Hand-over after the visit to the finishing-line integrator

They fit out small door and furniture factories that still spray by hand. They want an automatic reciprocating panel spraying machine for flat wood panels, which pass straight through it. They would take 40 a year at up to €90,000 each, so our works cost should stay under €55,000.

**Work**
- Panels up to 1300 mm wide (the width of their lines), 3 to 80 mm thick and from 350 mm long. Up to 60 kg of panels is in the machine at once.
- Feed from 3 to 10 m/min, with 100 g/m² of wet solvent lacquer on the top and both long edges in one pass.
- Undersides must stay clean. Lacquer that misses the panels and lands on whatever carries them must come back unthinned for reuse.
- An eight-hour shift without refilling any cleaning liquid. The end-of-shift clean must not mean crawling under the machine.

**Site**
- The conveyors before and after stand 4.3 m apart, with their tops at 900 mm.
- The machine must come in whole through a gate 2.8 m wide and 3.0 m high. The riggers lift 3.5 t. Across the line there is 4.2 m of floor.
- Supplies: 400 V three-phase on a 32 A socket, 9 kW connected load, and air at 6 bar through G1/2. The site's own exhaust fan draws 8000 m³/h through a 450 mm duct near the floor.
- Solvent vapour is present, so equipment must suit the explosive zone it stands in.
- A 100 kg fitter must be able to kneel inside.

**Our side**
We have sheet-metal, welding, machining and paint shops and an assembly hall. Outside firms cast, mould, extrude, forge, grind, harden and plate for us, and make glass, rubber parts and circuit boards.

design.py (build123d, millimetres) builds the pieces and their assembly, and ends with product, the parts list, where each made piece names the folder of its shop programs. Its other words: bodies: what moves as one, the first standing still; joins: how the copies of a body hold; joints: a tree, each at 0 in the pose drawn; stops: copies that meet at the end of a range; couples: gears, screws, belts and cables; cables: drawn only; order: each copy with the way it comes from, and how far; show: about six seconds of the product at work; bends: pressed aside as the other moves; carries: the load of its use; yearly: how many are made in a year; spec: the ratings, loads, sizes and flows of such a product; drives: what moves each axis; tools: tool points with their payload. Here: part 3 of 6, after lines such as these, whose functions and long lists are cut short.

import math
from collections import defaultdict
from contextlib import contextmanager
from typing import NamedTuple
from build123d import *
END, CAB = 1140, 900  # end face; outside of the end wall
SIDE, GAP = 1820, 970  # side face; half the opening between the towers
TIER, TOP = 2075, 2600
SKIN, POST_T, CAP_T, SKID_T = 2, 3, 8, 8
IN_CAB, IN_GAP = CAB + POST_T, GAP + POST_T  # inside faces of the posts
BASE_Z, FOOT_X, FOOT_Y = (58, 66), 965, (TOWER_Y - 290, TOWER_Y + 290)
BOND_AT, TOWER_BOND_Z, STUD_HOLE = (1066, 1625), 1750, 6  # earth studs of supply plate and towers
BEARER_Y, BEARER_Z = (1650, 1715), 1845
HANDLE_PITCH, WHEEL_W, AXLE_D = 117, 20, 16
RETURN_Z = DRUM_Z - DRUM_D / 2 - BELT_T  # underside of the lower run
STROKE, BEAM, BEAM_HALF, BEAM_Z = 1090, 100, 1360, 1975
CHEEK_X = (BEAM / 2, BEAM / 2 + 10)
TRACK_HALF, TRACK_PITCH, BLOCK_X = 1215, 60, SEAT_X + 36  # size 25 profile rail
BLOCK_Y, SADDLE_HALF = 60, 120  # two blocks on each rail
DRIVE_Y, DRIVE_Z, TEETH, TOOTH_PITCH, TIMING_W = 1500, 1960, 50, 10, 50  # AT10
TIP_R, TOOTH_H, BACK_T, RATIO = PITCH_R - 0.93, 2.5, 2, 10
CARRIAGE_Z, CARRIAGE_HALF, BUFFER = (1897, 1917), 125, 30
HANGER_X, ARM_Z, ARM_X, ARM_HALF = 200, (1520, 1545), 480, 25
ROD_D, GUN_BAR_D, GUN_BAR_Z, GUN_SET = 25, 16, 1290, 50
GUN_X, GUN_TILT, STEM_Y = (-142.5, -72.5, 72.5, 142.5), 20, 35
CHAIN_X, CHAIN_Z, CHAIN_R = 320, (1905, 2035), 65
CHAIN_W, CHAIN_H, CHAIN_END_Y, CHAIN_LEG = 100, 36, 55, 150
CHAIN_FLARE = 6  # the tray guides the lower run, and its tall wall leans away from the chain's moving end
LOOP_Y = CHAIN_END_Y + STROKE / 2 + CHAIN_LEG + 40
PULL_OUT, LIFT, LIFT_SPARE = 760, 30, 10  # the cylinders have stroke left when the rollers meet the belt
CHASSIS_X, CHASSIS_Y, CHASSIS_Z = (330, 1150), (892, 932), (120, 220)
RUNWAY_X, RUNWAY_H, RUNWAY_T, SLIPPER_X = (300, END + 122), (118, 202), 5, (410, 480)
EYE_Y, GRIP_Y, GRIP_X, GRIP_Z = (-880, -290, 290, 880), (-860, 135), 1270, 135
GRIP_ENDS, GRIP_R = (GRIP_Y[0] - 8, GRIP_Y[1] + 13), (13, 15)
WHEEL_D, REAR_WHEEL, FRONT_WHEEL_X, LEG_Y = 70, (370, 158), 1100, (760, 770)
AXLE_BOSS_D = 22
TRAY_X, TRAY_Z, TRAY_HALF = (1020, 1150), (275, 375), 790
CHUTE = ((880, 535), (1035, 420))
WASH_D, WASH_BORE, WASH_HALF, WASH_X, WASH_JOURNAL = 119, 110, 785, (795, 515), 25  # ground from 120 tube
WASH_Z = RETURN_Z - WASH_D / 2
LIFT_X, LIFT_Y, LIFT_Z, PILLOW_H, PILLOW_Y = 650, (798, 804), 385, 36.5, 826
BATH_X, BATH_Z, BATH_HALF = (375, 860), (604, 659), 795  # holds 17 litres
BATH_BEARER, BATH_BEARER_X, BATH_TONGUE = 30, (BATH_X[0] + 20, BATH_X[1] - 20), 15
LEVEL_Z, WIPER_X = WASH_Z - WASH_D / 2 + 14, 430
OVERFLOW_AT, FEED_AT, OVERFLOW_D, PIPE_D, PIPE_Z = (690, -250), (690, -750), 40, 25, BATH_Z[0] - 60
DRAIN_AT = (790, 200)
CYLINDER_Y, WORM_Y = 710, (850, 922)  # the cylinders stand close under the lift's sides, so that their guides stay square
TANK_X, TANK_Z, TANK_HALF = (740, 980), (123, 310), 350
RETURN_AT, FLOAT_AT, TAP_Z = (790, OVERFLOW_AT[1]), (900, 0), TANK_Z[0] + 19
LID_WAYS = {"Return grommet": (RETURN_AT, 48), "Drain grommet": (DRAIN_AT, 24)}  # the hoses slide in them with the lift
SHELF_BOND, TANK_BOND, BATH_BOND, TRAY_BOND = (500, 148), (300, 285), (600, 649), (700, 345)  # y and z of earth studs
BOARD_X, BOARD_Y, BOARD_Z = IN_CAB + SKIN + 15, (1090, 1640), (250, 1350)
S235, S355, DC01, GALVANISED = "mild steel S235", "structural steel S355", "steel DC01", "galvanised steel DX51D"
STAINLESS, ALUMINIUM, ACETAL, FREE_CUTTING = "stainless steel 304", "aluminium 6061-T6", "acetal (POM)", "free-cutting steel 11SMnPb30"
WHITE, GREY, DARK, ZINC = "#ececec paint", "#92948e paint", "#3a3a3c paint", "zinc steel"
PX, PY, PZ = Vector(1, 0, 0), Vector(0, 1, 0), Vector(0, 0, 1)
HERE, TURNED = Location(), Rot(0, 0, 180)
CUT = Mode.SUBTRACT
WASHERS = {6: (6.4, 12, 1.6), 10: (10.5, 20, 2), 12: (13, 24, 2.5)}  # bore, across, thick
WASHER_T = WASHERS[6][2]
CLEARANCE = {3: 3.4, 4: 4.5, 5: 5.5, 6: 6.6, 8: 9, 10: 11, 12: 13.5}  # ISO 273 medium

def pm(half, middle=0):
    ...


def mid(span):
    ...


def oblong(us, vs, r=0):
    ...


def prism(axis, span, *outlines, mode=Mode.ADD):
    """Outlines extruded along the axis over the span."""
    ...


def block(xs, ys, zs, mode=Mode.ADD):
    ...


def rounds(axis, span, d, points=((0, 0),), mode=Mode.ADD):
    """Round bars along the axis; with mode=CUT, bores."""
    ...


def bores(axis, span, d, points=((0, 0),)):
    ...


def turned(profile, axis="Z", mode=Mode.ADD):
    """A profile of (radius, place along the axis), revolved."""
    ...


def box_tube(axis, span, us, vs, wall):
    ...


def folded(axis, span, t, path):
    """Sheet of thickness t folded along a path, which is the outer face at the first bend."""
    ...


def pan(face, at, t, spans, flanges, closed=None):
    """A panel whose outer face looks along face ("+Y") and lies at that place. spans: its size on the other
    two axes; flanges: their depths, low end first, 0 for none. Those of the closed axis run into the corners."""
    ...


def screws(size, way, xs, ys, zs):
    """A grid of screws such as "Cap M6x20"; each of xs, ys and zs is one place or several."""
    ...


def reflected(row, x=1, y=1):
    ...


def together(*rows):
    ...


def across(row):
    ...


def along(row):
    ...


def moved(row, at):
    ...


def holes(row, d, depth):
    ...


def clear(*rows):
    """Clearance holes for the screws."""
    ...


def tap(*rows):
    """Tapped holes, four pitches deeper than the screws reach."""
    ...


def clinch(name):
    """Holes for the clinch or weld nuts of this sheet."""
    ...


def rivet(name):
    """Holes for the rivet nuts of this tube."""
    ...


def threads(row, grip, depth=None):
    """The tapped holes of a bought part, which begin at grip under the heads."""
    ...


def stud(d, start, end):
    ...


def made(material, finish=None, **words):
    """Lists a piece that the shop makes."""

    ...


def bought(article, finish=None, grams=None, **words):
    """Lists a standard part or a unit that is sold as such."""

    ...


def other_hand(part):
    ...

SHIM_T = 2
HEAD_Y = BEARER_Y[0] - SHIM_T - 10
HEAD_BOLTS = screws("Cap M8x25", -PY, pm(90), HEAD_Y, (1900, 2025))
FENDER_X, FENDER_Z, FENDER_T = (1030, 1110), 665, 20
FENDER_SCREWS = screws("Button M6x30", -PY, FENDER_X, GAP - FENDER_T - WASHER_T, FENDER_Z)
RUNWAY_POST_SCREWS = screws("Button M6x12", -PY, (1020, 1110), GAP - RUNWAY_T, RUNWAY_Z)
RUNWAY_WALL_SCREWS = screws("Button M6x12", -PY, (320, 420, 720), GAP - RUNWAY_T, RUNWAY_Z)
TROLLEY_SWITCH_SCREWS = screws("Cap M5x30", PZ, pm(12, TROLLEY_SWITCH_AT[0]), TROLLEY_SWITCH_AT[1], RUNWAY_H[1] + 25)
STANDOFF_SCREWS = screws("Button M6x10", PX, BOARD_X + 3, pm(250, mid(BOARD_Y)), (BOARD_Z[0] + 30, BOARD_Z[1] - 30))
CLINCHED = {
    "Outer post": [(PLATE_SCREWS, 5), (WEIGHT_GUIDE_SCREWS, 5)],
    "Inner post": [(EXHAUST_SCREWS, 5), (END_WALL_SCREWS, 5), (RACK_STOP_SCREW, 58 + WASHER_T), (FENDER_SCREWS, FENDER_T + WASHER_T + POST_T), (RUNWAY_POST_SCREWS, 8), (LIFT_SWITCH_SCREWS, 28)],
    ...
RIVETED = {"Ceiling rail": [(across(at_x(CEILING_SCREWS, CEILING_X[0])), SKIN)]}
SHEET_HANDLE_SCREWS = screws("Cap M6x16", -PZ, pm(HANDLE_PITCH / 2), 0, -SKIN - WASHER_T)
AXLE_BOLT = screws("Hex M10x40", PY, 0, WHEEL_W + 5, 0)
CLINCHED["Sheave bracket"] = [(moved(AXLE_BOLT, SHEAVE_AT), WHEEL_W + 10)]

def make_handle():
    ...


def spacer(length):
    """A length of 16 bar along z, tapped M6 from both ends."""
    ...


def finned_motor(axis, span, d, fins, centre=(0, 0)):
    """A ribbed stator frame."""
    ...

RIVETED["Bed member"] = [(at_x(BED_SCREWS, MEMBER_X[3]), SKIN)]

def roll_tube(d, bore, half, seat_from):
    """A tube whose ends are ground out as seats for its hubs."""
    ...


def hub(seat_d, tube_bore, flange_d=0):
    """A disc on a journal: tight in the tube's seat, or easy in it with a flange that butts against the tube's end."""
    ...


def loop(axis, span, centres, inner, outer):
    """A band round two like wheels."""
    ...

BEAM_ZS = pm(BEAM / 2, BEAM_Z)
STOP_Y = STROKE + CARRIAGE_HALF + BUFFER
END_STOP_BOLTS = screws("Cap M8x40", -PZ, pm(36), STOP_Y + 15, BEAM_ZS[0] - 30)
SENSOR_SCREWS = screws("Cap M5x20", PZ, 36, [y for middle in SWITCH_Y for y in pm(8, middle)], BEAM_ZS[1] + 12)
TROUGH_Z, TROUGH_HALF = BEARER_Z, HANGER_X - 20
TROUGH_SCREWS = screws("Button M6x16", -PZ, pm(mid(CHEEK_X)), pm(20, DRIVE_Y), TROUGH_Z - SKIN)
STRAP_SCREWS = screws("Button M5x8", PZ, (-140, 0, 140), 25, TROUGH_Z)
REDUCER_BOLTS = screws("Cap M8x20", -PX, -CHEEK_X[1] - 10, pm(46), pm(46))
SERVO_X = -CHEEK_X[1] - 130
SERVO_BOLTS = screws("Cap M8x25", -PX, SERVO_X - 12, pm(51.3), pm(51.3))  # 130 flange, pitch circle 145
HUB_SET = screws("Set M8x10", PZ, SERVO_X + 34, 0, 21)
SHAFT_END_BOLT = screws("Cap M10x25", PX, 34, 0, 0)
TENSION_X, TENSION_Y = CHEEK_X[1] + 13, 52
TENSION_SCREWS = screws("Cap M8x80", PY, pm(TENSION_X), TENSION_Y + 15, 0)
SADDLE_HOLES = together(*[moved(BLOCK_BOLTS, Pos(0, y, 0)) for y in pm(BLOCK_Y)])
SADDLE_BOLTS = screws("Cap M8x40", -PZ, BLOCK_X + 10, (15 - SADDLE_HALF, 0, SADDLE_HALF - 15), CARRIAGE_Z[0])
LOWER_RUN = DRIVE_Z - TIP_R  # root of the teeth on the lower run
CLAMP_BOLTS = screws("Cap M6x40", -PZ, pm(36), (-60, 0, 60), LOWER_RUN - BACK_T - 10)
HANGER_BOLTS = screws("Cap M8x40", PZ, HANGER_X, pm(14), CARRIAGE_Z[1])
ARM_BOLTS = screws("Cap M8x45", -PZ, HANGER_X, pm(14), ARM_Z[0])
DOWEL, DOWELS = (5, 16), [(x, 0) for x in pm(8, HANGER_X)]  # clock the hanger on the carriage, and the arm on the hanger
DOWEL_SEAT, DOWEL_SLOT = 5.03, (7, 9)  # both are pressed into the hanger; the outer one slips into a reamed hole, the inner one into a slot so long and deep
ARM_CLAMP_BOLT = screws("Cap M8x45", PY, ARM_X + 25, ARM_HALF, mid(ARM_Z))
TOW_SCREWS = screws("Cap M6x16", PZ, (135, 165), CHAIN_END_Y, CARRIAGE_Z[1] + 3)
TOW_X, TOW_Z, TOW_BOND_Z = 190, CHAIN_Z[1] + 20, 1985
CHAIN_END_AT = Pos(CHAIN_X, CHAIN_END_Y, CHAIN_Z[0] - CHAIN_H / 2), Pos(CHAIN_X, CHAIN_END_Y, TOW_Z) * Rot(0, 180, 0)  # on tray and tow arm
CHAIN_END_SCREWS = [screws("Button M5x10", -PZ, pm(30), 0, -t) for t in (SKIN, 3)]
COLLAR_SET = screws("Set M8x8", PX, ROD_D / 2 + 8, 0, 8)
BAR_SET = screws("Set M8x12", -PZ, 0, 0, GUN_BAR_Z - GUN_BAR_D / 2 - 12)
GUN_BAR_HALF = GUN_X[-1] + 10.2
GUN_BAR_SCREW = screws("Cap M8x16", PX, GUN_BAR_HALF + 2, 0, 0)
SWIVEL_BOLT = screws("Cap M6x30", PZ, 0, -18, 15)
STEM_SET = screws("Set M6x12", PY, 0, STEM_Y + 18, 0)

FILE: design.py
@made(S235, WHITE)
def make_tension_lug():
    with BuildPart() as piece:
        block((CHEEK_X[1], CHEEK_X[1] + 28), (TENSION_Y, TENSION_Y + 15), pm(20))
        clear(TENSION_SCREWS)
    return piece.part


def head_plate(ys):
    prism("Y", ys, oblong(pm(110), (1875, 2055), 8))
    clear(HEAD_BOLTS)


@made(S235, WHITE)
def make_beam_head():
    with BuildPart() as piece:
        ys = (HEAD_Y, BEARER_Y[0] - SHIM_T)
        head_plate(ys)
        bores("Y", ys, 15, [(x, DRIVE_Z) for x in pm(TENSION_X)])  # for the tension screws and their key
    return piece.part


@made(GALVANISED)
def make_head_shim():  # the reciprocator goes down with 4 to spare; the shims are chosen to the gap
    with BuildPart() as piece:
        head_plate((BEARER_Y[0] - SHIM_T, BEARER_Y[0]))
    return piece.part


@made(DC01, WHITE)
def make_trough_half():  # keeps grease off the work
    with BuildPart() as piece:
        low = TROUGH_Z - SKIN
        folded("Y", (0, BEARER_Y[0] - 1), SKIN, [(-TROUGH_HALF, low + 40), (-TROUGH_HALF, low), (TROUGH_HALF, low), (TROUGH_HALF, low + 40)])
        clear(TROUGH_SCREWS, STRAP_SCREWS)
    return piece.part


@made(S235, WHITE)
def make_trough_strap():
    with BuildPart() as piece:
        prism("Z", (TROUGH_Z - SKIN - 5, TROUGH_Z - SKIN), oblong(pm(TROUGH_HALF - 15), pm(45), 8))
        tap(across(STRAP_SCREWS))
    return piece.part


def timing_teeth(radius, height, tip, root):
    """Trapezoids about the x axis, one straight down, standing inward from the radius."""
    return [[tuple(Vector(u, -v).rotate(Axis.Z, 360 * k / TEETH))[:2] for u, v in ((-root / 2, radius + 0.5), (root / 2, radius + 0.5), (tip / 2, radius - height), (-tip / 2, radius - height))] for k in range(TEETH)]


def timing_pulley():
    rounds("X", pm(28), 2 * TIP_R)
    prism("X", pm(28), *timing_teeth(TIP_R, TOOTH_H + 0.1, 5.2, 8), mode=CUT)
    for span in ((-30, -28), (28, 30)):
        rounds("X", span, 2 * TIP_R + 8)


@bought("timing pulley 50 AT10, flanged, bore 32 with keyway", "aluminium", 2900)
def make_drive_pulley():
    with BuildPart() as piece:
        timing_pulley()
        bores("X", pm(30), 32)
        block(pm(30), pm(5), (0, 19.3), CUT)
    return piece.part


@bought("timing pulley 50 AT10, flanged, bored for two 6205", "aluminium", 2700)
def make_idler_pulley():
    with BuildPart() as piece:
        timing_pulley()
        bores("X", pm(30), 46)
        for span in ((-30, -15), (15, 30)):
            bores("X", span, 51.99)
    return piece.part


@bought("timing belt 50 AT10, steel cords, 6500 long", "#14675f plastic", 1960, material="TPU")
def make_timing_belt():  # its ends meet in the clamp; drawn closed, and without teeth round the pulleys
    with BuildPart() as piece:
        loop("X", pm(TIMING_W / 2), [(y, DRIVE_Z) for y in pm(DRIVE_Y)], TIP_R, TIP_R + BACK_T)
        spots = [TOOTH_PITCH * k for k in range(-DRIVE_Y // TOOTH_PITCH + 4, DRIVE_Y // TOOTH_PITCH - 3)]
        tooth = ((-3.6, 0), (3.6, 0), (2.5, TOOTH_H), (-2.5, TOOTH_H))
        prism("X", pm(TIMING_W / 2), *[[(y + u, DRIVE_Z + way * (v - TIP_R)) for u, v in tooth] for y in spots for way in (-1, 1)])
    return piece.part


REDUCER, SERVO = "planetary gearbox size 115, 10:1", "servo motor 130 flange, 400 V 2.2 kW, 7 Nm, 3000 rpm, with absolute encoder and spring-applied brake 16 Nm, Ex ec IIC T3 for zone 2"


@bought(REDUCER, "aluminium", 5200, threads=threads(SERVO_BOLTS, 12))
def make_reducer_case():
    with BuildPart() as piece:
        face = -CHEEK_X[1]
        rounds("X", (face, face + 8), 90)
        prism("X", (face - 10, face), oblong(pm(57.5), pm(57.5), 10))
        rounds("X", (SERVO_X, face), 108)
        prism("X", (SERVO_X, SERVO_X + 22), oblong(pm(65), pm(65), 10))
        bores("X", (SERVO_X, SERVO_X + 5), 110)
        bores("X", (SERVO_X, face + 8), 45.1)
        bores("X", (face - 70, face - 10), 80.1)
        holes(moved(HUB_SET, Pos(0, 0, 35)), 12, 40)  # for the key
        clear(REDUCER_BOLTS)
        tap(SERVO_BOLTS)
    return piece.part


@bought(REDUCER, "steel", 2200, threads=threads(SHAFT_END_BOLT, 5))
def make_reducer_output():
    with BuildPart() as piece:
        face = -CHEEK_X[1]
        turned([(0, face - 69.95), (40, face - 69.95), (40, face - 10.05), (22.5, face - 10.05), (22.5, -30), (16, -30), (16, 28), (15, 29), (0, 29)], "X")
        block(pm(25), pm(5), (0, 19))  # key
        bores("X", (face - 70, face - 45), 20.1)
        tap(SHAFT_END_BOLT)
    return piece.part


@bought(REDUCER, "steel", 500, threads=threads(HUB_SET, 0, 10))
def make_reducer_input():
    with BuildPart() as piece:
        rounds("X", (SERVO_X + 8, -CHEEK_X[1] - 71), 45)
        rounds("X", (SERVO_X + 55, -CHEEK_X[1] - 46), 20)  # sun wheel
        bores("X", (SERVO_X + 8, SERVO_X + 52), 22)
        holes(moved(HUB_SET, Pos(0, 0, 2)), HUB_SET.d, 15)
    return piece.part


@bought(SERVO, "#1d1d1f paint", 9500)
def make_servo_motor():
    with BuildPart() as piece:
        rounds("X", (SERVO_X, SERVO_X + 4), 110)
        prism("X", (SERVO_X - 12, SERVO_X), oblong(pm(65), pm(65), 10))
        prism("X", (SERVO_X - 225, SERVO_X - 12), [(u * a, v * b) for a, b, swap in ((1, 1, 1), (-1, 1, -1), (-1, -1, 1), (1, -1, -1)) for u, v in ((63, 26), (26, 63))[::swap]])
        rounds("X", (SERVO_X - 260, SERVO_X - 225), 95)
        rounds("Y", (-90, 0), 26, [(SERVO_X - 160, 0), (SERVO_X - 203, 0)])  # power and encoder sockets
        bores("X", (SERVO_X - 20, SERVO_X + 4), 22.1)
        bores("X", (SERVO_X - 140, SERVO_X - 20), 66.1)
        clear(SERVO_BOLTS)
    return piece.part


@bought(SERVO, "steel", 3000)
def make_servo_rotor():
    with BuildPart() as piece:
        turned([(0, SERVO_X - 139.95), (33, SERVO_X - 139.95), (33, SERVO_X - 20.05), (11, SERVO_X - 20.05), (11, SERVO_X + 50), (0, SERVO_X + 50)], "X")
    return piece.part


@made(S235, ZINC)
def make_shaft_washer():
    with BuildPart() as piece:
        turned(oblong((CLEARANCE[10] / 2, 24), (30, 34)), "X")
    return piece.part


AXLE_HALF = TENSION_X + 14
IDLER_AXLE = [(0, -AXLE_HALF), (11.5, -AXLE_HALF), (12.5, 1 - AXLE_HALF), (12.5, -15), (15.5, -15), (15.5, 15), (12.5, 15), (12.5, AXLE_HALF - 1), (11.5, AXLE_HALF), (0, AXLE_HALF)]


@made("steel C45", "steel")
def make_idler_axle():
    with BuildPart() as piece:
        turned(IDLER_AXLE, "X")
        tap(TENSION_SCREWS)
    return piece.part


@made(FREE_CUTTING, ZINC)
def make_idler_spacer():
    with BuildPart() as piece:
        turned(oblong((12.6, 16), (30, CHEEK_X[0] - 0.3)), "X")
    return piece.part


@bought("BEARING 6205")
def make_idler_race():
    with BuildPart() as piece:
        turned(oblong((16.85, 26), (0, 15)))
    return piece.part


@bought("BEARING 6205")
def make_idler_cone():
    with BuildPart() as piece:
        turned(oblong((12.5, 16.8), (0, 15)))
    return piece.part


@made(ALUMINIUM)
def make_end_stop():
    with BuildPart() as piece:
        block(pm(50), (STOP_Y, STOP_Y + 30), (BEAM_ZS[0] - 30, BEAM_ZS[0]))
        clear(END_STOP_BOLTS)
    return piece.part

@bought("inductive switch, block type, range 8 mm on any metal, PNP 24 V, Ex ec IIC T5 for zone 2", "#e07b1a plastic", 40)
def make_carriage_switch():
    with BuildPart() as piece:
        prism("Z", (BEAM_ZS[1], BEAM_ZS[1] + 12), oblong((28, BLOCK_X - 3), pm(15), 2))
        clear(SENSOR_SCREWS)
    return piece.part


def dowel_seats(zs, face, side=1):
    """A hole through a plate that lies over zs, and a slot that points at it in the face which meets the hanger."""
    inner, outer = [(side * x, y) for x, y in DOWELS]
    length, depth = DOWEL_SLOT
    bores("Z", zs, DOWEL_SEAT, [outer])
    prism("Z", pm(depth, face), oblong(pm(length / 2, inner[0]), pm(DOWEL_SEAT / 2, inner[1]), DOWEL_SEAT / 2), mode=CUT)


@made(ALUMINIUM)
def make_carriage_plate():
    with BuildPart() as piece:
        tip, waist = HANGER_X + 15, BLOCK_X + 30
        prism("Z", CARRIAGE_Z, [(x * a, y * b, 10) for a, b, swap in ((1, 1, 1), (-1, 1, -1), (-1, -1, 1), (1, -1, -1)) for x, y in ((tip, 65), (waist, CARRIAGE_HALF))[::swap]])
        clear(along(SADDLE_BOLTS), along(HANGER_BOLTS))
        holes(CLAMP_BOLTS, 6, 50)
        holes(TOW_SCREWS, 6, 25)
        for side in (1, -1):
            dowel_seats(CARRIAGE_Z, CARRIAGE_Z[0], side)
        for span in ((-CARRIAGE_HALF, 16 - CARRIAGE_HALF), (CARRIAGE_HALF - 16, CARRIAGE_HALF)):
            bores("Y", span, 6, [(x, mid(CARRIAGE_Z)) for x in pm(20)])
    return piece.part


@made(ALUMINIUM)
def make_saddle():
    with BuildPart() as piece:
        block((BLOCK_X, BLOCK_X + 20), pm(SADDLE_HALF), (CARRIAGE_Z[1], BEAM_ZS[1] + 12))
        clear(SADDLE_HOLES)
        tap(SADDLE_BOLTS)
    return piece.part


@bought("rubber buffer 30 x 30, M6 stud", "black rubber", 30, threads=stud(6, (0, 0, 0), (0, 0, -12)))
def make_buffer():
    with BuildPart() as piece:
        turned([(0, -12), (3, -12), (3, 0), (15, 0), (15, BUFFER, 2), (0, BUFFER)])
    return piece.part


@bought("toothed clamp plate 50 AT10", "aluminium", 500)
def make_belt_clamp():
    with BuildPart() as piece:
        block(pm(45), pm(80), (LOWER_RUN + 0.1, CARRIAGE_Z[0]))
        prism("X", pm(45), *[[(TOOTH_PITCH * k + u, LOWER_RUN + v) for u, v in ((-3.7, 0), (3.7, 0), (2.55, TOOTH_H + 0.1), (-2.55, TOOTH_H + 0.1))] for k in range(-8, 9)], mode=CUT)
        clear(CLAMP_BOLTS)
    return piece.part


@made(ALUMINIUM)
def make_clamp_strap():
    with BuildPart() as piece:
        prism("Z", (LOWER_RUN - BACK_T - 10, LOWER_RUN - BACK_T), oblong(pm(47), pm(80), 5))
        clear(CLAMP_BOLTS)
    return piece.part


@made(ALUMINIUM)
def make_hanger():
    with BuildPart() as piece:
        block(pm(15, HANGER_X), pm(ARM_HALF), (ARM_Z[1], CARRIAGE_Z[0]))
        tap(HANGER_BOLTS, ARM_BOLTS)
        for z in (ARM_Z[1], CARRIAGE_Z[0]):
            bores("Z", pm(DOWEL[1] / 2 + 2, z), DOWEL[0], DOWELS)
    return piece.part


@bought("ISO2338 5x16")
def make_dowel():
    with BuildPart() as piece:
        rounds("Z", (0, DOWEL[1]), DOWEL[0])
    return piece.part


@made(ALUMINIUM)
def make_gun_arm():
    with BuildPart() as piece:
        block((HANGER_X - 15, ARM_X + 40), pm(ARM_HALF), ARM_Z)
        bores("Z", ARM_Z, ROD_D + 0.05, [(ARM_X, 0)])
        block((ARM_X, ARM_X + 40), pm(1), ARM_Z, CUT)  # slit
        clear(ARM_BOLTS)
        dowel_seats(ARM_Z, ARM_Z[1])
        holes(ARM_CLAMP_BOLT, CLEARANCE[8], ARM_HALF)
        holes(ARM_CLAMP_BOLT, 8, 2 * ARM_HALF)
    return piece.part


@made(STAINLESS)
def make_height_rod():
    with BuildPart() as piece:
        rounds("Z", (GUN_BAR_Z - 24, ARM_Z[1] + GUN_SET + 25), ROD_D)
        bores("X", pm(ROD_D), GUN_BAR_D, [(0, GUN_BAR_Z)])
        bores("Z", (GUN_BAR_Z - 24, GUN_BAR_Z), BAR_SET.d)
    return piece.part


@bought("shaft collar DIN 705 A 25", "stainless steel", 90, threads=threads(COLLAR_SET, 0.5, 7.5))
def make_collar():
    with BuildPart() as piece:
        turned(oblong((ROD_D / 2, 20), (0, 16)))
        holes(COLLAR_SET, 8, 12)
    return piece.part


@made(STAINLESS)
def make_gun_bar():
    with BuildPart() as piece:
        rounds("X", pm(GUN_BAR_HALF), GUN_BAR_D)
        tap(along(GUN_BAR_SCREW))
    return piece.part


@made(ACETAL, "white plastic")
def make_gun_spacer():
    with BuildPart() as piece:
        turned(oblong((GUN_BAR_D / 2 + 0.25, 12.5), pm((GUN_X[3] - GUN_X[2]) / 2 - 10.1)), "X")
    return piece.part


SWIVEL_OUTLINE = oblong((-28, STEM_Y + 18), pm(15), 4)


@made(ALUMINIUM)
def make_swivel_clamp():
    with BuildPart() as piece:
        prism("X", pm(10), SWIVEL_OUTLINE)
        bores("X", pm(10), GUN_BAR_D + 0.05)
        block(pm(10), (-28, 0), pm(1), CUT)  # slit
        bores("Z", pm(15), 12, [(0, STEM_Y)])
        holes(SWIVEL_BOLT, CLEARANCE[6], 15)
        holes(SWIVEL_BOLT, 6, 30)
        holes(STEM_SET, 6, 16)
    return piece.part


GUN_PORTS = [(0, -84), (-11, -110), (11, -110)]  # control air, paint in, paint out


@bought("automatic airless spray gun with circulation, 12 mm stem, G1/4 ports", "stainless steel", 720)
def make_spray_gun():
    with BuildPart() as piece:
        rounds("Z", (-45, 18), 12)
        prism("Z", (-125, -70), oblong(pm(22), pm(22), 4))
        turned([(0, -40), (17, -40), (20, -44), (20, -70), (0, -70)])  # piston cap
        turned([(0, -125), (15, -125), (15, -132), (19, -132), (19, -146), (12, -152), (4, -152), (2, -158), (0, -158)])  # nut and tip
        prism("Y", pm(5), *[[(side * 10, -150), (side * 18, -146), (side * 16, -163), (side * 12, -163)] for side in (-1, 1)])  # tip guard
        rounds("Y", (22, 38), 13, GUN_PORTS)
    return piece.part


@made(GALVANISED)
def make_chain_tray():
    with BuildPart() as piece:
        low, back = CHAIN_Z[0] - CHAIN_H / 2 - SKIN, CHAIN_X + CHAIN_W / 2 + SKIN + 1
        lip = 2 * CHAIN_X - back
        folded("Y", (-120, LOOP_Y + STROKE / 2 + 25), SKIN, [(lip, low + 40), (lip, low), (back, low), (back + CHAIN_FLARE, TIER - SKIN), (back + 35, TIER - SKIN)])
        clear(moved(CHAIN_END_SCREWS[0], CHAIN_END_AT[0]))
        clinch("Chain tray")
    return piece.part


@made(S235, ZINC)
def make_tow_arm():
    with BuildPart() as piece:
        folded("Y", pm(30, CHAIN_END_Y), 3, [(120, CARRIAGE_Z[1]), (TOW_X, CARRIAGE_Z[1]), (TOW_X, TOW_Z), (CHAIN_X + 45, TOW_Z)])
        clear(TOW_SCREWS, moved(CHAIN_END_SCREWS[1], CHAIN_END_AT[1]))
        bores("X", (TOW_X - 3, TOW_X), STUD_HOLE, [(CHAIN_END_Y, TOW_BOND_Z)])
    return piece.part


@bought("end bracket with strain relief for energy chain 88 x 28, M5 inserts", "black plastic", 70, threads=threads(CHAIN_END_SCREWS[0], SKIN, 8))
def make_chain_end():
    with BuildPart() as piece:
        block(pm(CHAIN_W / 2), pm(25), (0, CHAIN_H + 2))
        block(pm(CHAIN_W / 2 - 6), pm(25), (8, CHAIN_H - 2), CUT)
        tap(CHAIN_END_SCREWS[0])
    return piece.part


def hairpin(inner, outer, leg=CHAIN_LEG):
    """A band that turns about the origin, open toward -u."""
    return [(-leg, -outer), (outer, -outer, outer), (outer, outer, outer), (-leg, outer), (-leg, inner), (inner, inner, inner), (inner, -inner, inner), (-leg, -inner)]


@bought("energy chain, conductive, 88 x 28 inside, bend radius 65, 1620 long", "black plastic", 1600)
def make_energy_chain():  # its bend, which rolls along the tray at half the carriage's speed; the straight runs stand among the cables
    with BuildPart() as piece:
        inner, outer = pm(CHAIN_H / 2, CHAIN_R)
        prism("X", pm(CHAIN_W / 2), hairpin(inner, outer))
        prism("X", pm(CHAIN_W / 2 - 6), hairpin(inner + 4, outer - 4), mode=CUT)
        with Locations(*[Rot(30 * k, 0, 0) * Pos(0, CHAIN_R, 0) for k in range(-2, 3)]):  # gaps between the links' cross bars
            Box(CHAIN_W - 12, CHAIN_H + 4, 14, mode=CUT)
    return piece.part


# ---------------------------------------------------------------- washing trolley
RUNWAY_STOP_X, RUNWAY_STOP_Y = (REAR_WHEEL[0] - WHEEL_D / 2 - 8, SLIPPER_X[1] + PULL_OUT + 8), GAP - 23
RUNWAY_STOP_SCREWS = [together(*[screws("Button M6x16", way, x, RUNWAY_STOP_Y, z) for way, z in zip((-PZ, PZ), RUNWAY_H)]) for x in RUNWAY_STOP_X]
SLIPPER_SCREWS = screws("Cap M6x35", PY, pm(20, mid(SLIPPER_X)), GAP - 16, mid(RUNWAY_H))
REAR_WHEEL_AT = Pos(REAR_WHEEL[0], CHASSIS_Y[1], REAR_WHEEL[1])
FRONT_WHEEL_AT = Pos(FRONT_WHEEL_X, LEG_Y[1] + WASHERS[10][2], WHEEL_D / 2)
FRONT_AXLE_BOLT, LEVELLING = AXLE_BOLT._replace(length=50), 10
BEAM_FRONT = CHASSIS_X[1] + 40
GRIP_BOLTS = screws("Hex M8x20", PX, BEAM_FRONT + 5, (-45, -105), (145, 190))
CYLINDER_Z = (CHASSIS_Z[1], CHASSIS_Z[1] + 110)
CYLINDER_BOLTS = screws("Cap M10x20", -PZ, pm(24, LIFT_X), pm(62, CYLINDER_Y), CHASSIS_Z[1] - 4)
LIFT_BOLTS = screws("Cap M10x20", PZ, pm(22, LIFT_X), pm(30, CYLINDER_Y), LIFT_Z + 5)
PILLOW_BOLTS = screws("Hex M10x30", PZ, pm(52.5), PILLOW_Y, 16 - PILLOW_H + WASHERS[10][2])
PILLOW_SET = screws("Set M6x6", PZ, 0, PILLOW_Y + 17, WASH_JOURNAL / 2 + 6)
WORM_SET = screws("Set M6x8", PX, WASH_JOURNAL / 2 + 8, WORM_Y[1] + 6, 0)
WORM_STUD = screws("Cap M8x70", -PY, 0, LIFT_Y[0], -98)
# Blades: x runs from the edge down the blade. Each is set 1 into what it scrapes, which gives 0.13 N/mm at its ends and 0.09 or more in the middle.
BLADE_SET, BLADE_T, WIPER_T, BLADE_W, HOLDER_X, HOLDER_T, CLAMP_T = 1, 0.4, 1.5, 58, (30, 70), 25, 4
DOCTOR, METERING = (Rot(0, -angle, 0) * Pos(WASH_D / 2 - BLADE_SET, 0, 0) * Rot(0, 65, 0) for angle in (42, 202))  # on the falling and the rising side
WIPER_AT = Pos(WIPER_X, 0, RETURN_Z + BLADE_SET) * Rot(0, -235, 0)
BLADE_SCREWS = screws("Cap M6x16", PZ, HOLDER_X[0] + 14, [180 * (k - 4) for k in range(9)], CLAMP_T)  # about the clamp's underside
HOLDER_SCREWS = screws("Cap M8x20", PY, pm(10, mid(HOLDER_X)), LIFT_Y[1], -HOLDER_T / 2)
PUMP_AT = Pos(mid(TANK_X), -620, TANK_Z[0])
PUMP_BOLTS = screws("Cap M6x16", PZ, pm(70), pm(60), 6)
TRAY_HANDLE_AT = Pos(TRAY_X[1], 0, 335) * Rot(0, 90, 0) * Rot(0, 0, 90)
CHUTE_FALL = math.degrees(math.atan2(CHUTE[0][1] - CHUTE[1][1], CHUTE[1][0] - CHUTE[0][0]))
CHUTE_AT = Pos(CHUTE[0][0], 0, CHUTE[0][1]) * Rot(0, CHUTE_FALL, 0)  # x runs down the slope
CHUTE_L, CHEEK_Y = math.dist(*CHUTE), CHASSIS_Y[0] - 3
CHUTE_SCREWS = screws("Button M6x16", -PY, (CHUTE[0][0] + 20, CHUTE[1][0] - 10), CHEEK_Y, 200)
WASH_AT = [Pos(x, 0, WASH_Z) for x in WASH_X]
WORM_AT = [at * turn for at, turn in zip(WASH_AT, (HERE, TURNED))]  # one gearmotor on each side, so that the rollers press evenly across the belt
# The first roller comes up wiped, and takes the paint off unthinned; the second comes up wet and washes; the wiper sends its film back into the bath.
BLADES = [[WASH_AT[0] * DOCTOR, WASH_AT[0] * METERING], [WASH_AT[1] * DOCTOR]]
CLINCHED["Tank shelf"] = [(moved(PUMP_BOLTS, PUMP_AT), 9)]
RIVETED["Chassis front"] = [(moved(reflected(GRIP_BOLTS, y=-1), Pos(0, y, 0)), 5) for y in GRIP_Y]
RIVETED["Chassis side"] = [(SLIPPER_SCREWS, GAP - 16 - CHASSIS_Y[1]), (CHUTE_SCREWS, 3)]


@made(S355, GREY)
def make_runway():  # a rear wheel bears on it with 1.5 kN
    with BuildPart() as piece:
        low, high = RUNWAY_H
        folded("X", RUNWAY_X, RUNWAY_T, [(GAP - 35, low), (GAP, low), (GAP, high), (GAP - 35, high)])
        clear(RUNWAY_POST_SCREWS, RUNWAY_WALL_SCREWS, *RUNWAY_STOP_SCREWS)
        tap(TROLLEY_SWITCH_SCREWS)
    return piece.part


@made(S355, GREY)
def make_runway_left():
    return other_hand(make_runway())


@made(S235, ZINC)
def make_runway_stop():
    return spacer(RUNWAY_H[1] - RUNWAY_H[0] - 2 * RUNWAY_T)


@made(ACETAL, "#262626 plastic")
def make_fender():
    with BuildPart() as piece:
        block((1000, END + 20), (GAP - FENDER_T, GAP), pm(15, FENDER_Z))
        clear(FENDER_SCREWS)
    return piece.part


@made(S235, GREY)
def make_chassis_front():
    with BuildPart() as piece:
        box_tube("Y", pm(CHASSIS_Y[1]), (CHASSIS_X[1], BEAM_FRONT), CHASSIS_Z, 4)
        bores("Z", CHASSIS_Z, 12, [(BEAM_FRONT - 20, y) for y in EYE_Y])
        rivet("Chassis front")
    return piece.part


@made(S235, GREY)
def make_chassis_side():
    with BuildPart() as piece:
        box_tube("X", CHASSIS_X, CHASSIS_Y, CHASSIS_Z, 4)
        bores("Y", CHASSIS_Y, AXLE_BOSS_D, [REAR_WHEEL])
        rivet("Chassis side")
    return piece.part


@made(S235, GREY)
def make_chassis_side_left():
    return other_hand(make_chassis_side())


@made(S235, GREY)
def make_axle_boss():
    with BuildPart() as piece:
        turned(oblong((AXLE_BOLT.d / 2, AXLE_BOSS_D / 2), CHASSIS_Y), "Y")
    return piece.part


@made(S235, GREY)
def make_chassis_bearer():
    with BuildPart() as piece:
        box_tube("Y", pm(CHASSIS_Y[0]), pm(50, LIFT_X), CHASSIS_Z, 4)
        clear(across(CYLINDER_BOLTS))
        bores("Z", (CHASSIS_Z[0], CHASSIS_Z[0] + 4), 18, [(p.X, p.Y) for p, _ in across(CYLINDER_BOLTS).spots])  # for the heads and the key
    return piece.part


@made(S235, GREY)
def make_tank_shelf():
    with BuildPart() as piece:
        near, far, low = TANK_X[0] - 10, TANK_X[1] + 10, TANK_Z[0] - 3
        folded("Y", pm(CHASSIS_Y[0]), 3, [(near, low + 45), (near, low), (far, low), (far, low + 45)])
        bores("X", (far - 3, far), STUD_HOLE, [SHELF_BOND])
        clinch("Tank shelf")
    return piece.part


@made(S235, GREY)
def make_trolley_leg():
    with BuildPart() as piece:
        (back, front), seat = TRAY_X, TRAY_Z[0]
        prism("Y", LEG_Y, [(FRONT_WHEEL_X - 22, 12, 10), (FRONT_WHEEL_X + 22, 12, 10), (front, CHASSIS_Z[0]), (front, seat), (back - 2, seat), (back - 2, seat + 30), (back - 20, seat + 30, 5), (back - 20, seat - 30)])
        prism("Y", LEG_Y, oblong(pm(5.25, FRONT_WHEEL_X), pm(5.25 + LEVELLING, WHEEL_D / 2), 5.25), mode=CUT)  # the wheel is set to the floor, until both rollers bear
    return piece.part


@made(ACETAL, "black plastic")
def make_trolley_wheel():
    with BuildPart() as piece:
        r, w = WHEEL_D / 2, WHEEL_W / 2
        turned([(AXLE_D / 2, -w), (r - 2, -w), (r, 2 - w), (r, w - 2), (r - 2, w), (AXLE_D / 2, w)], "Y")
    return piece.part


@made(ACETAL, "white plastic")
def make_slipper():
    with BuildPart() as piece:
        block(SLIPPER_X, (CHASSIS_Y[1], GAP - 11), pm(36, mid(RUNWAY_H)))
        block(SLIPPER_X, (GAP - 11, GAP - RUNWAY_T - 1), pm(15, mid(RUNWAY_H)))
        clear(SLIPPER_SCREWS)
        holes(moved(SLIPPER_SCREWS, Pos(0, 15, 0)), 13, 15 + WASHER_T)
    return piece.part


@bought("eye screw M12 x 170", ZINC, 260, threads=stud(12, (0, 0, 0), (0, 0, -170)))
def make_eye_screw():  # lifts the trolley
    with BuildPart() as piece:
        rounds("Z", (-170, 6), 12)
        with Locations((0, 0, 26)):
            Torus(22, 6, rotation=(0, 90, 0))
    return piece.part


@made(S235, GREY)
def make_grip_bracket():
    with BuildPart() as piece:
        folded("Z", (110, 210), 5, [(BEAM_FRONT, 125), (BEAM_FRONT, 0), (GRIP_X + 30, 0)])
        bores("Y", (0, 5), 30.4, [(GRIP_X, GRIP_Z)])
        clear(reflected(GRIP_BOLTS, y=-1))
    return piece.part


@made(S235, GREY)
def make_grip_tube():
    with BuildPart() as piece:
        turned(oblong(GRIP_R, GRIP_ENDS), "Y")
    return piece.part


@bought("ribbed end plug for round tube 30 x 2", "#92948e plastic", 5)
def make_tube_plug():
    with BuildPart() as piece:
        inner, outer = GRIP_R[0] + 0.02, GRIP_R[1]
        turned([(0, 3), (outer, 3, 2), (outer, 0), (inner, 0), (inner, -10), (inner - 1, -12), (inner - 2.5, -12), (inner - 2.5, 0), (0, 0)], "Y")
    return piece.part


@made(STAINLESS)
def make_chute_cheek():
    with BuildPart() as piece:
        (x0, z0), (x1, z1) = CHUTE
        prism("Y", (CHEEK_Y, CHASSIS_Y[0]), [(x0, 180), (x1 + 10, 180), (x1 + 10, z1 + 10, 5), (x0 + 10, z0 + 10, 5), (x0, z0 + 10)])
        clear(CHUTE_SCREWS)
    return piece.part


@made(STAINLESS)
def make_chute():  # chute, gutter and tray stay bare, as solvent would lift a coat
    with BuildPart() as piece:
        folded("Y", pm(CHEEK_Y), SKIN, [(0, 0), (CHUTE_L, 0), (CHUTE_L + 14, -14)])
        prism("Z", (-SKIN, 0), *[oblong(pm(30, 42), pm(15, y), 15) for y in pm(820)], mode=CUT)  # finger holes, outside the paint's way
    return piece.part


@made(STAINLESS)
def make_gutter():
    with BuildPart() as piece:
        folded("Y", pm(520), SKIN, [(-40, 0), (0, 0), (0, 75), (-28, 75)])
    return piece.part


@made(STAINLESS)
def make_paint_tray():
    with BuildPart() as piece:
        (back, front), (low, high) = TRAY_X, TRAY_Z
        folded("Y", pm(TRAY_HALF), SKIN, [(back, high - 12), (back, low), (front, low), (front, high), (front + 25, high)])
        block((front + 6, front + 25), pm(TRAY_HALF + 95), (high, high + SKIN))  # the lip runs on as two grips
        bores("X", (back, back + SKIN), STUD_HOLE, [TRAY_BOND])
        clear(moved(SHEET_HANDLE_SCREWS, TRAY_HANDLE_AT))
    return piece.part


@bought("bridge handle 117 mm, stainless, M6 threads", "#4a4a48 paint", 90, threads=threads(SHEET_HANDLE_SCREWS, SKIN + WASHER_T))
def make_tray_handle():
    return make_handle()


def vessel_end(xs, zs):
    with BuildPart() as piece:
        prism("Y", (0, SKIN), oblong(xs, zs, 2 * SKIN))
    return piece.part


@made(STAINLESS)
def make_tray_end():
    return vessel_end(TRAY_X, (TRAY_Z[0], TRAY_Z[1] - 12))


@made(STAINLESS)
def make_bath():
    with BuildPart() as piece:
        (back, front), (low, high) = BATH_X, BATH_Z
        folded("Y", pm(BATH_HALF - SKIN), SKIN, [(back, high), (back, low), (front, low), (front, high)])
        bores("Z", (low, low + SKIN), PIPE_D + 0.2, [FEED_AT, DRAIN_AT])
        bores("Z", (low, low + SKIN), OVERFLOW_D + 0.2, [OVERFLOW_AT])
        bores("X", (back, back + SKIN), STUD_HOLE, [BATH_BOND])
    return piece.part


@made(STAINLESS)
def make_bath_end():  # its tongue drops in between the bearers with 1 to each side, and keeps the rim off the first roller
    with BuildPart() as piece:
        add(vessel_end(BATH_X, BATH_Z))
        near, far = BATH_BEARER_X[0] + BATH_BEARER / 2 + 1, BATH_BEARER_X[1] - BATH_BEARER / 2 - 1
        root, tip, lead = BATH_Z[0], BATH_Z[0] - BATH_TONGUE, 5
        prism("Y", (0, SKIN), [(near, root), (near, tip + lead), (near + lead, tip), (far - lead, tip), (far, tip + lead), (far, root)])
    return piece.part


def bath_pipe(d):
    with BuildPart() as piece:
        turned(oblong((d / 2 - 2, d / 2), (PIPE_Z, LEVEL_Z)))
    return piece.part


@made(STAINLESS)
def make_stand_pipe():  # sets the level, 28 under the rim; the pump's full 20 l/min raise it by 15
    return bath_pipe(OVERFLOW_D)


@made(STAINLESS)
def make_feed_pipe():
    return bath_pipe(PIPE_D)


@bought("ball cock DN 15 with welding neck, stainless, PTFE seats", "stainless steel", 260, material=STAINLESS)
def make_drain_cock():  # one empties the bath, one the tank, and one feeds the pump; drawn as one piece
    with BuildPart() as piece:
        turned([(7.5, SKIN), (12.5, SKIN), (12.5, -20), (17, -22), (17, -55), (9, -57), (9, -75), (7.5, -75)])
        rounds("Y", (15, 30), 10, [(0, -38)])
        prism("Y", (30, 33), oblong(pm(9), (-100, -28), 5))
    return piece.part


@made(STAINLESS)
def make_tank():  # 30 litres
    with BuildPart() as piece:
        (back, front), (low, high) = TANK_X, TANK_Z
        folded("Y", pm(TANK_HALF), SKIN, [(back, high), (back, low), (front, low), (front, high)])
        bores("X", (front - SKIN, front), STUD_HOLE, [TANK_BOND])
    return piece.part


@made(STAINLESS)
def make_tank_end():
    with BuildPart() as piece:
        add(vessel_end(TANK_X, TANK_Z))
        bores("Y", (0, SKIN), PIPE_D + 0.2, [(mid(TANK_X), TAP_Z)])
    return piece.part


@made(STAINLESS)
def make_tank_lid():  # stays on: the tank is filled through the bath
    with BuildPart() as piece:
        zs = (TANK_Z[1], TANK_Z[1] + SKIN)
        pan("+Z", zs[1], SKIN, {"X": (TANK_X[0] - 5, TANK_X[1] + 5), "Y": pm(TANK_HALF + 7)}, {"X": (16, 16), "Y": (16, 16)})
        for at, d in (*LID_WAYS.values(), (FLOAT_AT, 12.3)):
            bores("Z", zs, d, [at])
    return piece.part


@bought("level switch, stem 150, M12 x 1.5, 24 V, Ex mb IIC T5 for zone 1", "stainless steel", 90, threads=[{"male": True, "d": 12, "pitch": 1.5, "from": (0, 0, 0), "to": (0, 0, -10)}])
def make_level_switch():  # calls for solvent when 5 litres are left
    with BuildPart() as piece:
        turned([(0, -150), (4, -150), (4, -10), (6, -10), (6, 0), (6, 20), (0, 20)])
        extrude(hexagon(19), amount=8)
    return piece.part


def diaphragm_pump():
    with BuildPart() as piece:
        block(pm(82), pm(72), (0, 6))
        block(pm(35), pm(45), (6, 150))
        for span in ((-70, -45), (45, 70)):
            rounds("Y", span, 105, [(0, 88)])
        rounds("Y", pm(70), 26, [(0, 24), (0, 152)])  # manifolds
        rounds("Y", (70, 125), 26, [(0, 24)])
        rounds("Z", (8, 100), 40, [(0, 98)])  # strainer
        clear(PUMP_BOLTS)
    return piece.part


@bought("air-driven diaphragm pump 3/8 inch, PTFE, 20 l/min, with suction strainer, for zone 1", "aluminium", 4000)
def make_solvent_pump():
    return diaphragm_pump()


CYLINDER = "guided air cylinder, bore 63, stroke 40"


@bought(CYLINDER, "aluminium", 3400, threads=threads(CYLINDER_BOLTS, 4))
def make_lift_cylinder():
    with BuildPart() as piece:
        prism("Z", CYLINDER_Z, oblong(pm(39, LIFT_X), pm(81, CYLINDER_Y), 5))
        bores("Z", (CYLINDER_Z[0] + 25, CYLINDER_Z[1]), 25.06, [(LIFT_X, y) for y in pm(58, CYLINDER_Y)])
        bores("Z", (CYLINDER_Z[1] - 12, CYLINDER_Z[1]), 20.06, [(LIFT_X, CYLINDER_Y)])
        bores("Z", (CYLINDER_Z[1] - 27 - LIFT - LIFT_SPARE, CYLINDER_Z[1] - 12), 63, [(LIFT_X, CYLINDER_Y)])
        tap(CYLINDER_BOLTS)
    return piece.part


@bought(CYLINDER, "steel", 1900, threads=threads(LIFT_BOLTS, 5, 16))
def make_lift_ram():
    with BuildPart() as piece:
        piston = (CYLINDER_Z[1] - 27 - LIFT_SPARE, CYLINDER_Z[1] - 12 - LIFT_SPARE)
        prism("Z", (LIFT_Z - 16, LIFT_Z), oblong(pm(35, LIFT_X), pm(79, CYLINDER_Y), 5))
        rounds("Z", (CYLINDER_Z[0] + 30 + LIFT, LIFT_Z - 16), 25, [(LIFT_X, y) for y in pm(58, CYLINDER_Y)])
        rounds("Z", (piston[1], LIFT_Z - 16), 20, [(LIFT_X, CYLINDER_Y)])
        rounds("Z", piston, 62.94, [(LIFT_X, CYLINDER_Y)])
        tap(LIFT_BOLTS)
    return piece.part


@made(S235, GREY)
def make_lift_bearer():
    with BuildPart() as piece:
        near, far = pm(55, LIFT_X)
        folded("Y", pm(LIFT_Y[0]), 5, [(near, LIFT_Z + 50), (near, LIFT_Z), (far, LIFT_Z), (far, LIFT_Z + 50)])
        clear(across(LIFT_BOLTS))
    return piece.part


SPLASH_X = WASH_X[0] + 95
LIFT_NOSE_Z = CHUTE[0][1] + LIFT + 5  # lowered, the lift's sides stay clear of the chute


@made(S235, GREY)
def make_lift_side():
    with BuildPart() as piece:
        back, top = BATH_X[0] - 15, WASH_Z + 48
        prism("Y", LIFT_Y, [(LIFT_X - 70, LIFT_Z - 8), (LIFT_X + 70, LIFT_Z - 8), (SPLASH_X - 40, 530), (SPLASH_X - 15, LIFT_NOSE_Z), (SPLASH_X, LIFT_NOSE_Z), (SPLASH_X, WASH_Z - 35), (SPLASH_X + 15, WASH_Z - 35), (SPLASH_X + 15, top, 10), (back, top, 10), (back, 550)])
        prism("Y", LIFT_Y, *[[(x - 16, top), (x - 16, WASH_Z - 16, 16), (x + 16, WASH_Z - 16, 16), (x + 16, top)] for x in WASH_X], mode=CUT)  # open seats
        clear(*[moved(HOLDER_SCREWS, at) for at in (*BLADES[0], *BLADES[1], WIPER_AT)], *[moved(WORM_STUD, at) for at in WASH_AT])
    return piece.part


@made(S235, GREY)
def make_bearing_shelf():
    with BuildPart() as piece:
        block((WASH_X[1] - 75, WASH_X[0] + 75), (LIFT_Y[1], PILLOW_Y + 22), (WASH_Z - PILLOW_H - 10, WASH_Z - PILLOW_H))
        tap(*[moved(PILLOW_BOLTS, at) for at in WASH_AT])
    return piece.part


@made(S235, GREY)
def make_bath_bearer():
    with BuildPart() as piece:
        box_tube("Y", pm(LIFT_Y[0]), pm(BATH_BEARER / 2), (BATH_Z[0] - BATH_BEARER, BATH_Z[0]), 2)
    return piece.part


@made(S235, "#979a8f paint")
def make_splash_plate():
    with BuildPart() as piece:
        xs = (SPLASH_X, SPLASH_X + 3)
        block(xs, pm(LIFT_Y[1]), (565, WASH_Z - 37))
        prism("X", xs, *[oblong(pm(4, y), (585, 620), 4) for y in (-570, -460, -330, 330, 460, 570)], mode=CUT)
    return piece.part


@made(S355, "chrome")
def make_wash_tube():  # cold-drawn tube, straightened to 0.3 before it is ground
    return roll_tube(WASH_D, WASH_BORE, WASH_HALF, WASH_JOURNAL_Y)


@made(S355, "steel")
def make_wash_hub():
    return hub(WASH_JOURNAL + 5, WASH_BORE)


@made(S355, "steel")
def make_wash_end():
    return hub(WASH_JOURNAL + 5, WASH_BORE, 118)


WASH_KEY = (8, 7, 50)  # DIN 6885 A
WASH_JOURNAL_Y = WASH_HALF - 100


@made(S355, "steel")
def make_wash_journal():
    with BuildPart() as piece:
        r, tip = WASH_JOURNAL / 2, WORM_Y[1] + 12 - WASH_JOURNAL_Y
        turned([(0, 0), (r + 1.5, 0), (r + 2.5, 1), (r + 2.5, 110), (r, 112.5), (r, tip - 1), (r - 1, tip), (0, tip)], "Y")
        prism("Z", (r - 4, r), oblong(pm(WASH_KEY[0] / 2), pm(WASH_KEY[2] / 2, mid(WORM_Y) - WASH_JOURNAL_Y), WASH_KEY[0] / 2), mode=CUT)
    return piece.part


@bought("parallel key DIN 6885 A 8 x 7 x 50", "steel", 21)
def make_wash_key():
    with BuildPart() as piece:
        low = WASH_JOURNAL / 2 - 4
        prism("Z", (low, low + WASH_KEY[1]), oblong(pm(WASH_KEY[0] / 2), pm(WASH_KEY[2] / 2, mid(WORM_Y)), WASH_KEY[0] / 2))
    return piece.part


@bought("pillow block UCP 205, sealed", "#26282a paint", 600)
def make_pillow_block():
    with BuildPart() as piece:
        block(pm(70), pm(19, PILLOW_Y), (-PILLOW_H, 16 - PILLOW_H))
        rounds("Y", pm(13, PILLOW_Y), 70)
        bores("Y", pm(19, PILLOW_Y), 35)
        bores("Y", pm(6, PILLOW_Y), 44)
        holes(PILLOW_BOLTS, 13, PILLOW_BOLTS.length)
    return piece.part


@bought("pillow block UCP 205, sealed", "steel", 200, threads=threads(PILLOW_SET, 1.5, 4.5))
def make_pillow_insert():
    with BuildPart() as piece:
        rounds("Y", (PILLOW_Y - 13, PILLOW_Y + 21), 34)
        rounds("Y", pm(5.95, PILLOW_Y), 43.9)
        bores("Y", pm(21, PILLOW_Y), WASH_JOURNAL)
        tap(PILLOW_SET)
    return piece.part


WASH_DRIVE = "worm geared motor 400 V 0.25 kW, 50:1, hollow shaft 25, flameproof Ex db eb IIB T4 for zone 1, with thermistors for inverter duty"


@bought(WASH_DRIVE, "#39597d paint", 13000, threads=threads(WORM_STUD, WORM_Y[0] - LIFT_Y[0]))
def make_wash_gearmotor():
    with BuildPart() as piece:
        centre = (-45, mid(WORM_Y))
        prism("Y", WORM_Y, [(48, 48, 20), (-80, 48, 10), (-80, -114), (20, -114), (48, -40, 20)])
        finned_motor("Z", (-245, -114), 104, 16, centre)
        rounds("Z", (-285, -245), 104, [centre])
        bores("Y", WORM_Y, 40.1)
        bores("Y", pm(12, mid(WORM_Y)), 70.1)
        tap(WORM_STUD)
    return piece.part


@bought(WASH_DRIVE, "steel", 900, threads=threads(WORM_SET, 0.5, 7.5))
def make_wash_gear_output():
    with BuildPart() as piece:
        span = (WORM_Y[0], WORM_Y[1] + 12)
        rounds("Y", span, 40)
        rounds("Y", pm(11.95, mid(WORM_Y)), 70)
        bores("Y", span, WASH_JOURNAL)
        block(pm(WASH_KEY[0] / 2), span, (0, WASH_JOURNAL / 2 + 3.3), CUT)
        tap(WORM_SET)
    return piece.part


@made(ALUMINIUM)
def make_torque_stud():
    with BuildPart() as piece:
        turned(oblong((4.5, 12.5), (LIFT_Y[1], WORM_Y[0])), "Y")
    return piece.part


@made(STAINLESS)
def make_blade_holder():  # bows 0.3 under its blade
    with BuildPart() as piece:
        block(HOLDER_X, pm(LIFT_Y[0]), (-HOLDER_T, 0))
        tap(BLADE_SCREWS, across(HOLDER_SCREWS))
    return piece.part


def blade(t, bevel):
    """Its slots are to set it and to follow its wear."""
    with BuildPart() as piece:
        prism("Y", pm(WASH_HALF), [(0, 0), (BLADE_W, 0), (BLADE_W, t), (bevel, t)])
        prism("Z", (0, t), *[oblong(pm(6.3, p.X), pm(3.3, p.Y), 3.3) for p, _ in BLADE_SCREWS.spots], mode=CUT)
    return piece.part


@made("stainless spring steel 301", flexible=True)
def make_doctor_blade():
    return blade(BLADE_T, BLADE_T / math.tan(math.radians(30)))


@made(ACETAL, "white plastic", flexible=True)
def make_wiper_blade():  # leaves the belt dry, and can't scratch it
    return blade(WIPER_T, 0)


@made(STAINLESS)
def make_blade_clamp():
    with BuildPart() as piece:
        block((HOLDER_X[0], BLADE_W), pm(WASH_HALF), (0, CLAMP_T))
        clear(BLADE_SCREWS)
    return piece.part


# ---------------------------------------------------------------- switchgear and paint supply
FACE_X = BOARD_X + 3

# name: (y, z of the middle, width, height, depth)
SWITCHGEAR = {
    "Circuit breaker": (1160, 400, 70, 90, 80),
    "Terminal strip": (1370, 400, 300, 60, 50),
    "Contactor": (1160, 620, 90, 90, 100),
    "Safety relay": (1250, 620, 45, 100, 115),
    "Power supply": (1325, 620, 60, 125, 125),
    "Controller": (1455, 620, 150, 100, 75),
    "Servo drive": (1160, 880, 100, 220, 150),
    "Brake resistor": (1160, 1170, 50, 200, 40),
    "Inverter": (1310, 880, 80, 180, 150),
    "Branch breakers": (1318, 1190, 210, 90, 80),
    "Motor protectors": (1528, 1190, 180, 90, 80),
}
HAT_RAILS, HAT_L, HAT_H, HAT_HALF = {400: 1325, 620: 1325, 1190: 1415}, 430, 7.5, 17.5  # the middle of the rail at each height; EN 60715
CLIPPED = [name for name, (_, z, *_) in SWITCHGEAR.items() if z in HAT_RAILS]
HAT_SCREWS = screws("Button M5x10", PX, FACE_X + 1, (-190, 0, 190), 0)
EARTH_AT, DRIP_PAN_AT = (1530, 290), (1010, 1230, BASE_Z[1])
INVERTER_STEPS = [(0, 0), (130, 0), (260, 0)]  # belt, fans, wash rollers
FLUID_GEAR = {"Air unit": (1430, 420, 160, 200, 80), "Valve block": (1430, 760, 90, 120, 60), "Pump valve": (1570, 1230, 70, 90, 70), "Paint regulator": (1430, 1130, 70, 110, 80), "Return valve": (1560, 1000, 60, 90, 60), "Draught switch": (1180, 1230, 80, 80, 50), "Paint pump": (1230, 800, 130, 620, 140)}


def tab_screws(y, z, width, height, depth):
    return screws("Button M5x10", PX, FACE_X + 3, y, pm(height / 2 + 9, z))


def tabs(y, z, width, height, depth):
    block((FACE_X, FACE_X + 3), pm(15, y), pm(height / 2 + 18, z))
    clear(tab_screws(y, z, width, height, depth))


def device(name, fins=0):
    """A case with a row of terminals along its upper and lower edge, and a rail foot or two fixing tabs; fins: the depth of its heat sink."""
    y, z, width, height, depth = (SWITCHGEAR | FLUID_GEAR)[name]
    with BuildPart() as piece:
        back, ys = FACE_X + 2 * (name in CLIPPED), pm(width / 2, y)
        block((back, FACE_X + depth - 15), ys, pm(height / 2, z))
        block((back, FACE_X + depth), ys, pm(height / 2 - 15, z))
        ways = int(width // 15)
        bores("X", (FACE_X + depth - 22, FACE_X + depth), 6, [(y + 15 * (k - (ways - 1) / 2), v) for k in range(ways) for v in pm(height / 2 - 7, z)])
        if fins:
            prism("Z", pm(height / 2, z), *[oblong((FACE_X + 4, FACE_X + fins), pm(2.5, y + 7.5 * (k - ways + 1))) for k in range(2 * ways - 1)], mode=CUT)
        if name in CLIPPED:
            block((back, FACE_X + HAT_H), ys, pm(HAT_HALF - 0.6, z), CUT)
            block((FACE_X + HAT_H - 1.1, FACE_X + HAT_H), ys, pm(HAT_HALF + 0.1, z), CUT)  # its claws close behind the rail's lips
        else:
            tabs(y, z, width, height, depth)
    return piece.part


@bought("top-hat rail EN 60715, 35 x 7.5, 430 long", ZINC, 150)
def make_hat_rail():
    with BuildPart() as piece:
        half = [(0, 13.5), (HAT_H - 1, 13.5), (HAT_H - 1, HAT_HALF), (HAT_H, HAT_HALF), (HAT_H, 12.5), (1, 12.5)]
        prism("Y", pm(HAT_L / 2), [(FACE_X + x, way * z) for way in (1, -1) for x, z in half[::way]])
        clear(HAT_SCREWS)
    return piece.part


def switchgear_screws():
    inverter = tab_screws(*SWITCHGEAR["Inverter"])
    return together(*[tab_screws(*at) for name, at in SWITCHGEAR.items() if name not in CLIPPED], *[moved(inverter, Pos(0, *step)) for step in INVERTER_STEPS[1:]])


CLINCHED["Switchgear plate"] = [(switchgear_screws(), 6), *[(moved(HAT_SCREWS, Pos(0, y, z)), 4) for z, y in HAT_RAILS.items()]]
CLINCHED["Fluid plate"] = [(together(*[tab_screws(*at) for at in FLUID_GEAR.values()]), 6)]


def equipment_plate(name):
    with BuildPart() as piece:
        prism("X", (BOARD_X, FACE_X), oblong(BOARD_Y, BOARD_Z, 8))
        bores("X", (BOARD_X, FACE_X), STUD_HOLE, [EARTH_AT])
        clear(STANDOFF_SCREWS)
        clinch(name)
    return piece.part


@made(GALVANISED)
def make_switchgear_plate():
    return equipment_plate("Switchgear plate")


@bought("self-clinching earth stud M6 with ring lug and lock washer", ZINC, 9)
def make_earth_stud():  # its knurled shank is drawn plain
    with BuildPart() as piece:
        turned([(0, -SKIN), (3.02, -SKIN), (3.02, 0), (7, 0), (7, 3), (3, 3), (3, 14), (0, 14)])
        extrude(Pos(0, 0, 3) * hexagon(10), amount=5)
    return piece.part


@made(GALVANISED)
def make_fluid_plate():
    return equipment_plate("Fluid plate")


@made(S235, WHITE)
def make_plate_boss():
    with BuildPart() as piece:
        turned(oblong((3, 15), (IN_CAB + SKIN, BOARD_X)), "X")
    return piece.part


@bought("circuit breaker, three poles, 400 V 32 A", "#d9d9d6 plastic", 600)
def make_circuit_breaker():
    return device("Circuit breaker")


@bought("row of four circuit breakers, three poles, 400 V, 6 to 16 A", "#d9d9d6 plastic", 1500)
def make_branch_breakers():
    return device("Branch breakers")


@bought("row of four motor protection switches 400 V, two 4.7 A and two 0.8 A", "#44474b plastic", 1200)
def make_motor_protectors():
    return device("Motor protectors")


@bought("terminal strip with earth bar and fused terminals, 400 V 32 A", "#8e9296 plastic", 700)
def make_terminal_strip():
    return device("Terminal strip")


@bought("pair of safety contactors 400 V 32 A, coils 24 V", "#44474b plastic", 1100)
def make_contactor():
    return device("Contactor")


@bought("safety relay, two channels, 24 V, with outputs delayed 0.5 s", "#f0c419 plastic", 300)
def make_safety_relay():
    return device("Safety relay")


@bought("power supply 400 V to 24 V 10 A", "aluminium", 1000)
def make_power_supply():
    return device("Power supply")


@bought("programmable controller 24 V, 24 inputs, 16 outputs, counter, field bus", "#4c5866 plastic", 600)
def make_controller():
    return device("Controller")


@bought("servo drive 400 V 3 kW, 6 A, 18 A peak, safe torque off, with heat sink and fan", "#2b2d30 plastic", 2800)
def make_servo_drive():
    return device("Servo drive", fins=60)


@bought("brake resistor 60 ohm 300 W", "aluminium", 700)
def make_brake_resistor():
    return device("Brake resistor")


@bought("frequency inverter 400 V 5.5 kW, 12 A, with heat sink and fan", "#3d4146 plastic", 2200)
def make_inverter():
    return device("Inverter", fins=60)


@bought("air service unit G1/2: water separator, regulator, dump valve 24 V, zone 2", "#4d5b6b plastic", 1500)
def make_air_unit():
    y, z, width, height, depth = FLUID_GEAR["Air unit"]
    with BuildPart() as piece:
        block((FACE_X, FACE_X + depth), pm(width / 2, y), pm(30, z))
        rounds("Z", (z - height / 2, z), 52, [(FACE_X + 48, y - 50)])  # bowl
        rounds("Z", (z - height / 2 - 15, z), 12, [(FACE_X + 48, y - 50)])  # drain
        rounds("Z", (z, z + 85), 44, [(FACE_X + 48, y + 45)])
        rounds("X", (FACE_X + depth, FACE_X + depth + 22), 50, [(y + 45, z)])  # gauge
        tabs(*FLUID_GEAR["Air unit"])
    return piece.part


@bought("valve block for lift and solvent pump, two 5/2 solenoid valves 24 V 2 W, zone 2, with throttles and a regulator for each", "#4d5b6b plastic", 1000)
def make_valve_block():  # the lift is set to 5 bar, which leaves 0.7 kN on the belt after weight and friction
    return device("Valve block")


@bought("pump air control G3/8: 3/2 solenoid valve 24 V 2 W, zone 2, regulator with gauge and runaway valve", "#4d5b6b plastic", 800)
def make_pump_valve():
    return device("Pump valve")


@bought("differential pressure switch 20 to 300 Pa, two contacts 24 V, zone 2, set to 90 Pa", "#d9d9d6 plastic", 160)
def make_draught_switch():
    return device("Draught switch")


def regulator(name):
    y, z, width, _, depth = FLUID_GEAR[name]
    with BuildPart() as piece:
        rounds("X", (FACE_X, FACE_X + depth - 20), width, [(y, z)])
        rounds("X", (FACE_X, FACE_X + depth), 30, [(y, z)])
        rounds("Y", pm(50, y), 18, [(FACE_X + 22, z)])
        tabs(*FLUID_GEAR[name])
    return piece.part


@bought("paint pressure regulator 150 bar with filter and gauge, G1/4", "stainless steel", 1400)
def make_paint_regulator():
    return regulator("Paint regulator")


@bought("air-piloted back-pressure valve 150 bar, G1/4, opens fully by its knob or when its air is vented", "stainless steel", 800)
def make_return_valve():
    return regulator("Return valve")


@bought("air-driven plunger paint pump 20:1, 4 l/min, stainless", "stainless steel", 14000)
def make_paint_pump():
    y, z, width, height, depth = FLUID_GEAR["Paint pump"]
    with BuildPart() as piece:
        centre = [(FACE_X + depth - width / 2, y)]
        rounds("Z", (z + 70, z + height / 2 - 20), width, centre)  # air motor
        block((FACE_X, FACE_X + depth - 20), pm(45, y), (z + 40, z + 70))
        rounds("Z", (z - 60, z + 40), 70, centre)
        rounds("Z", (z - height / 2 + 30, z - 60), 50, centre)
        tabs(*FLUID_GEAR["Paint pump"])
    return piece.part
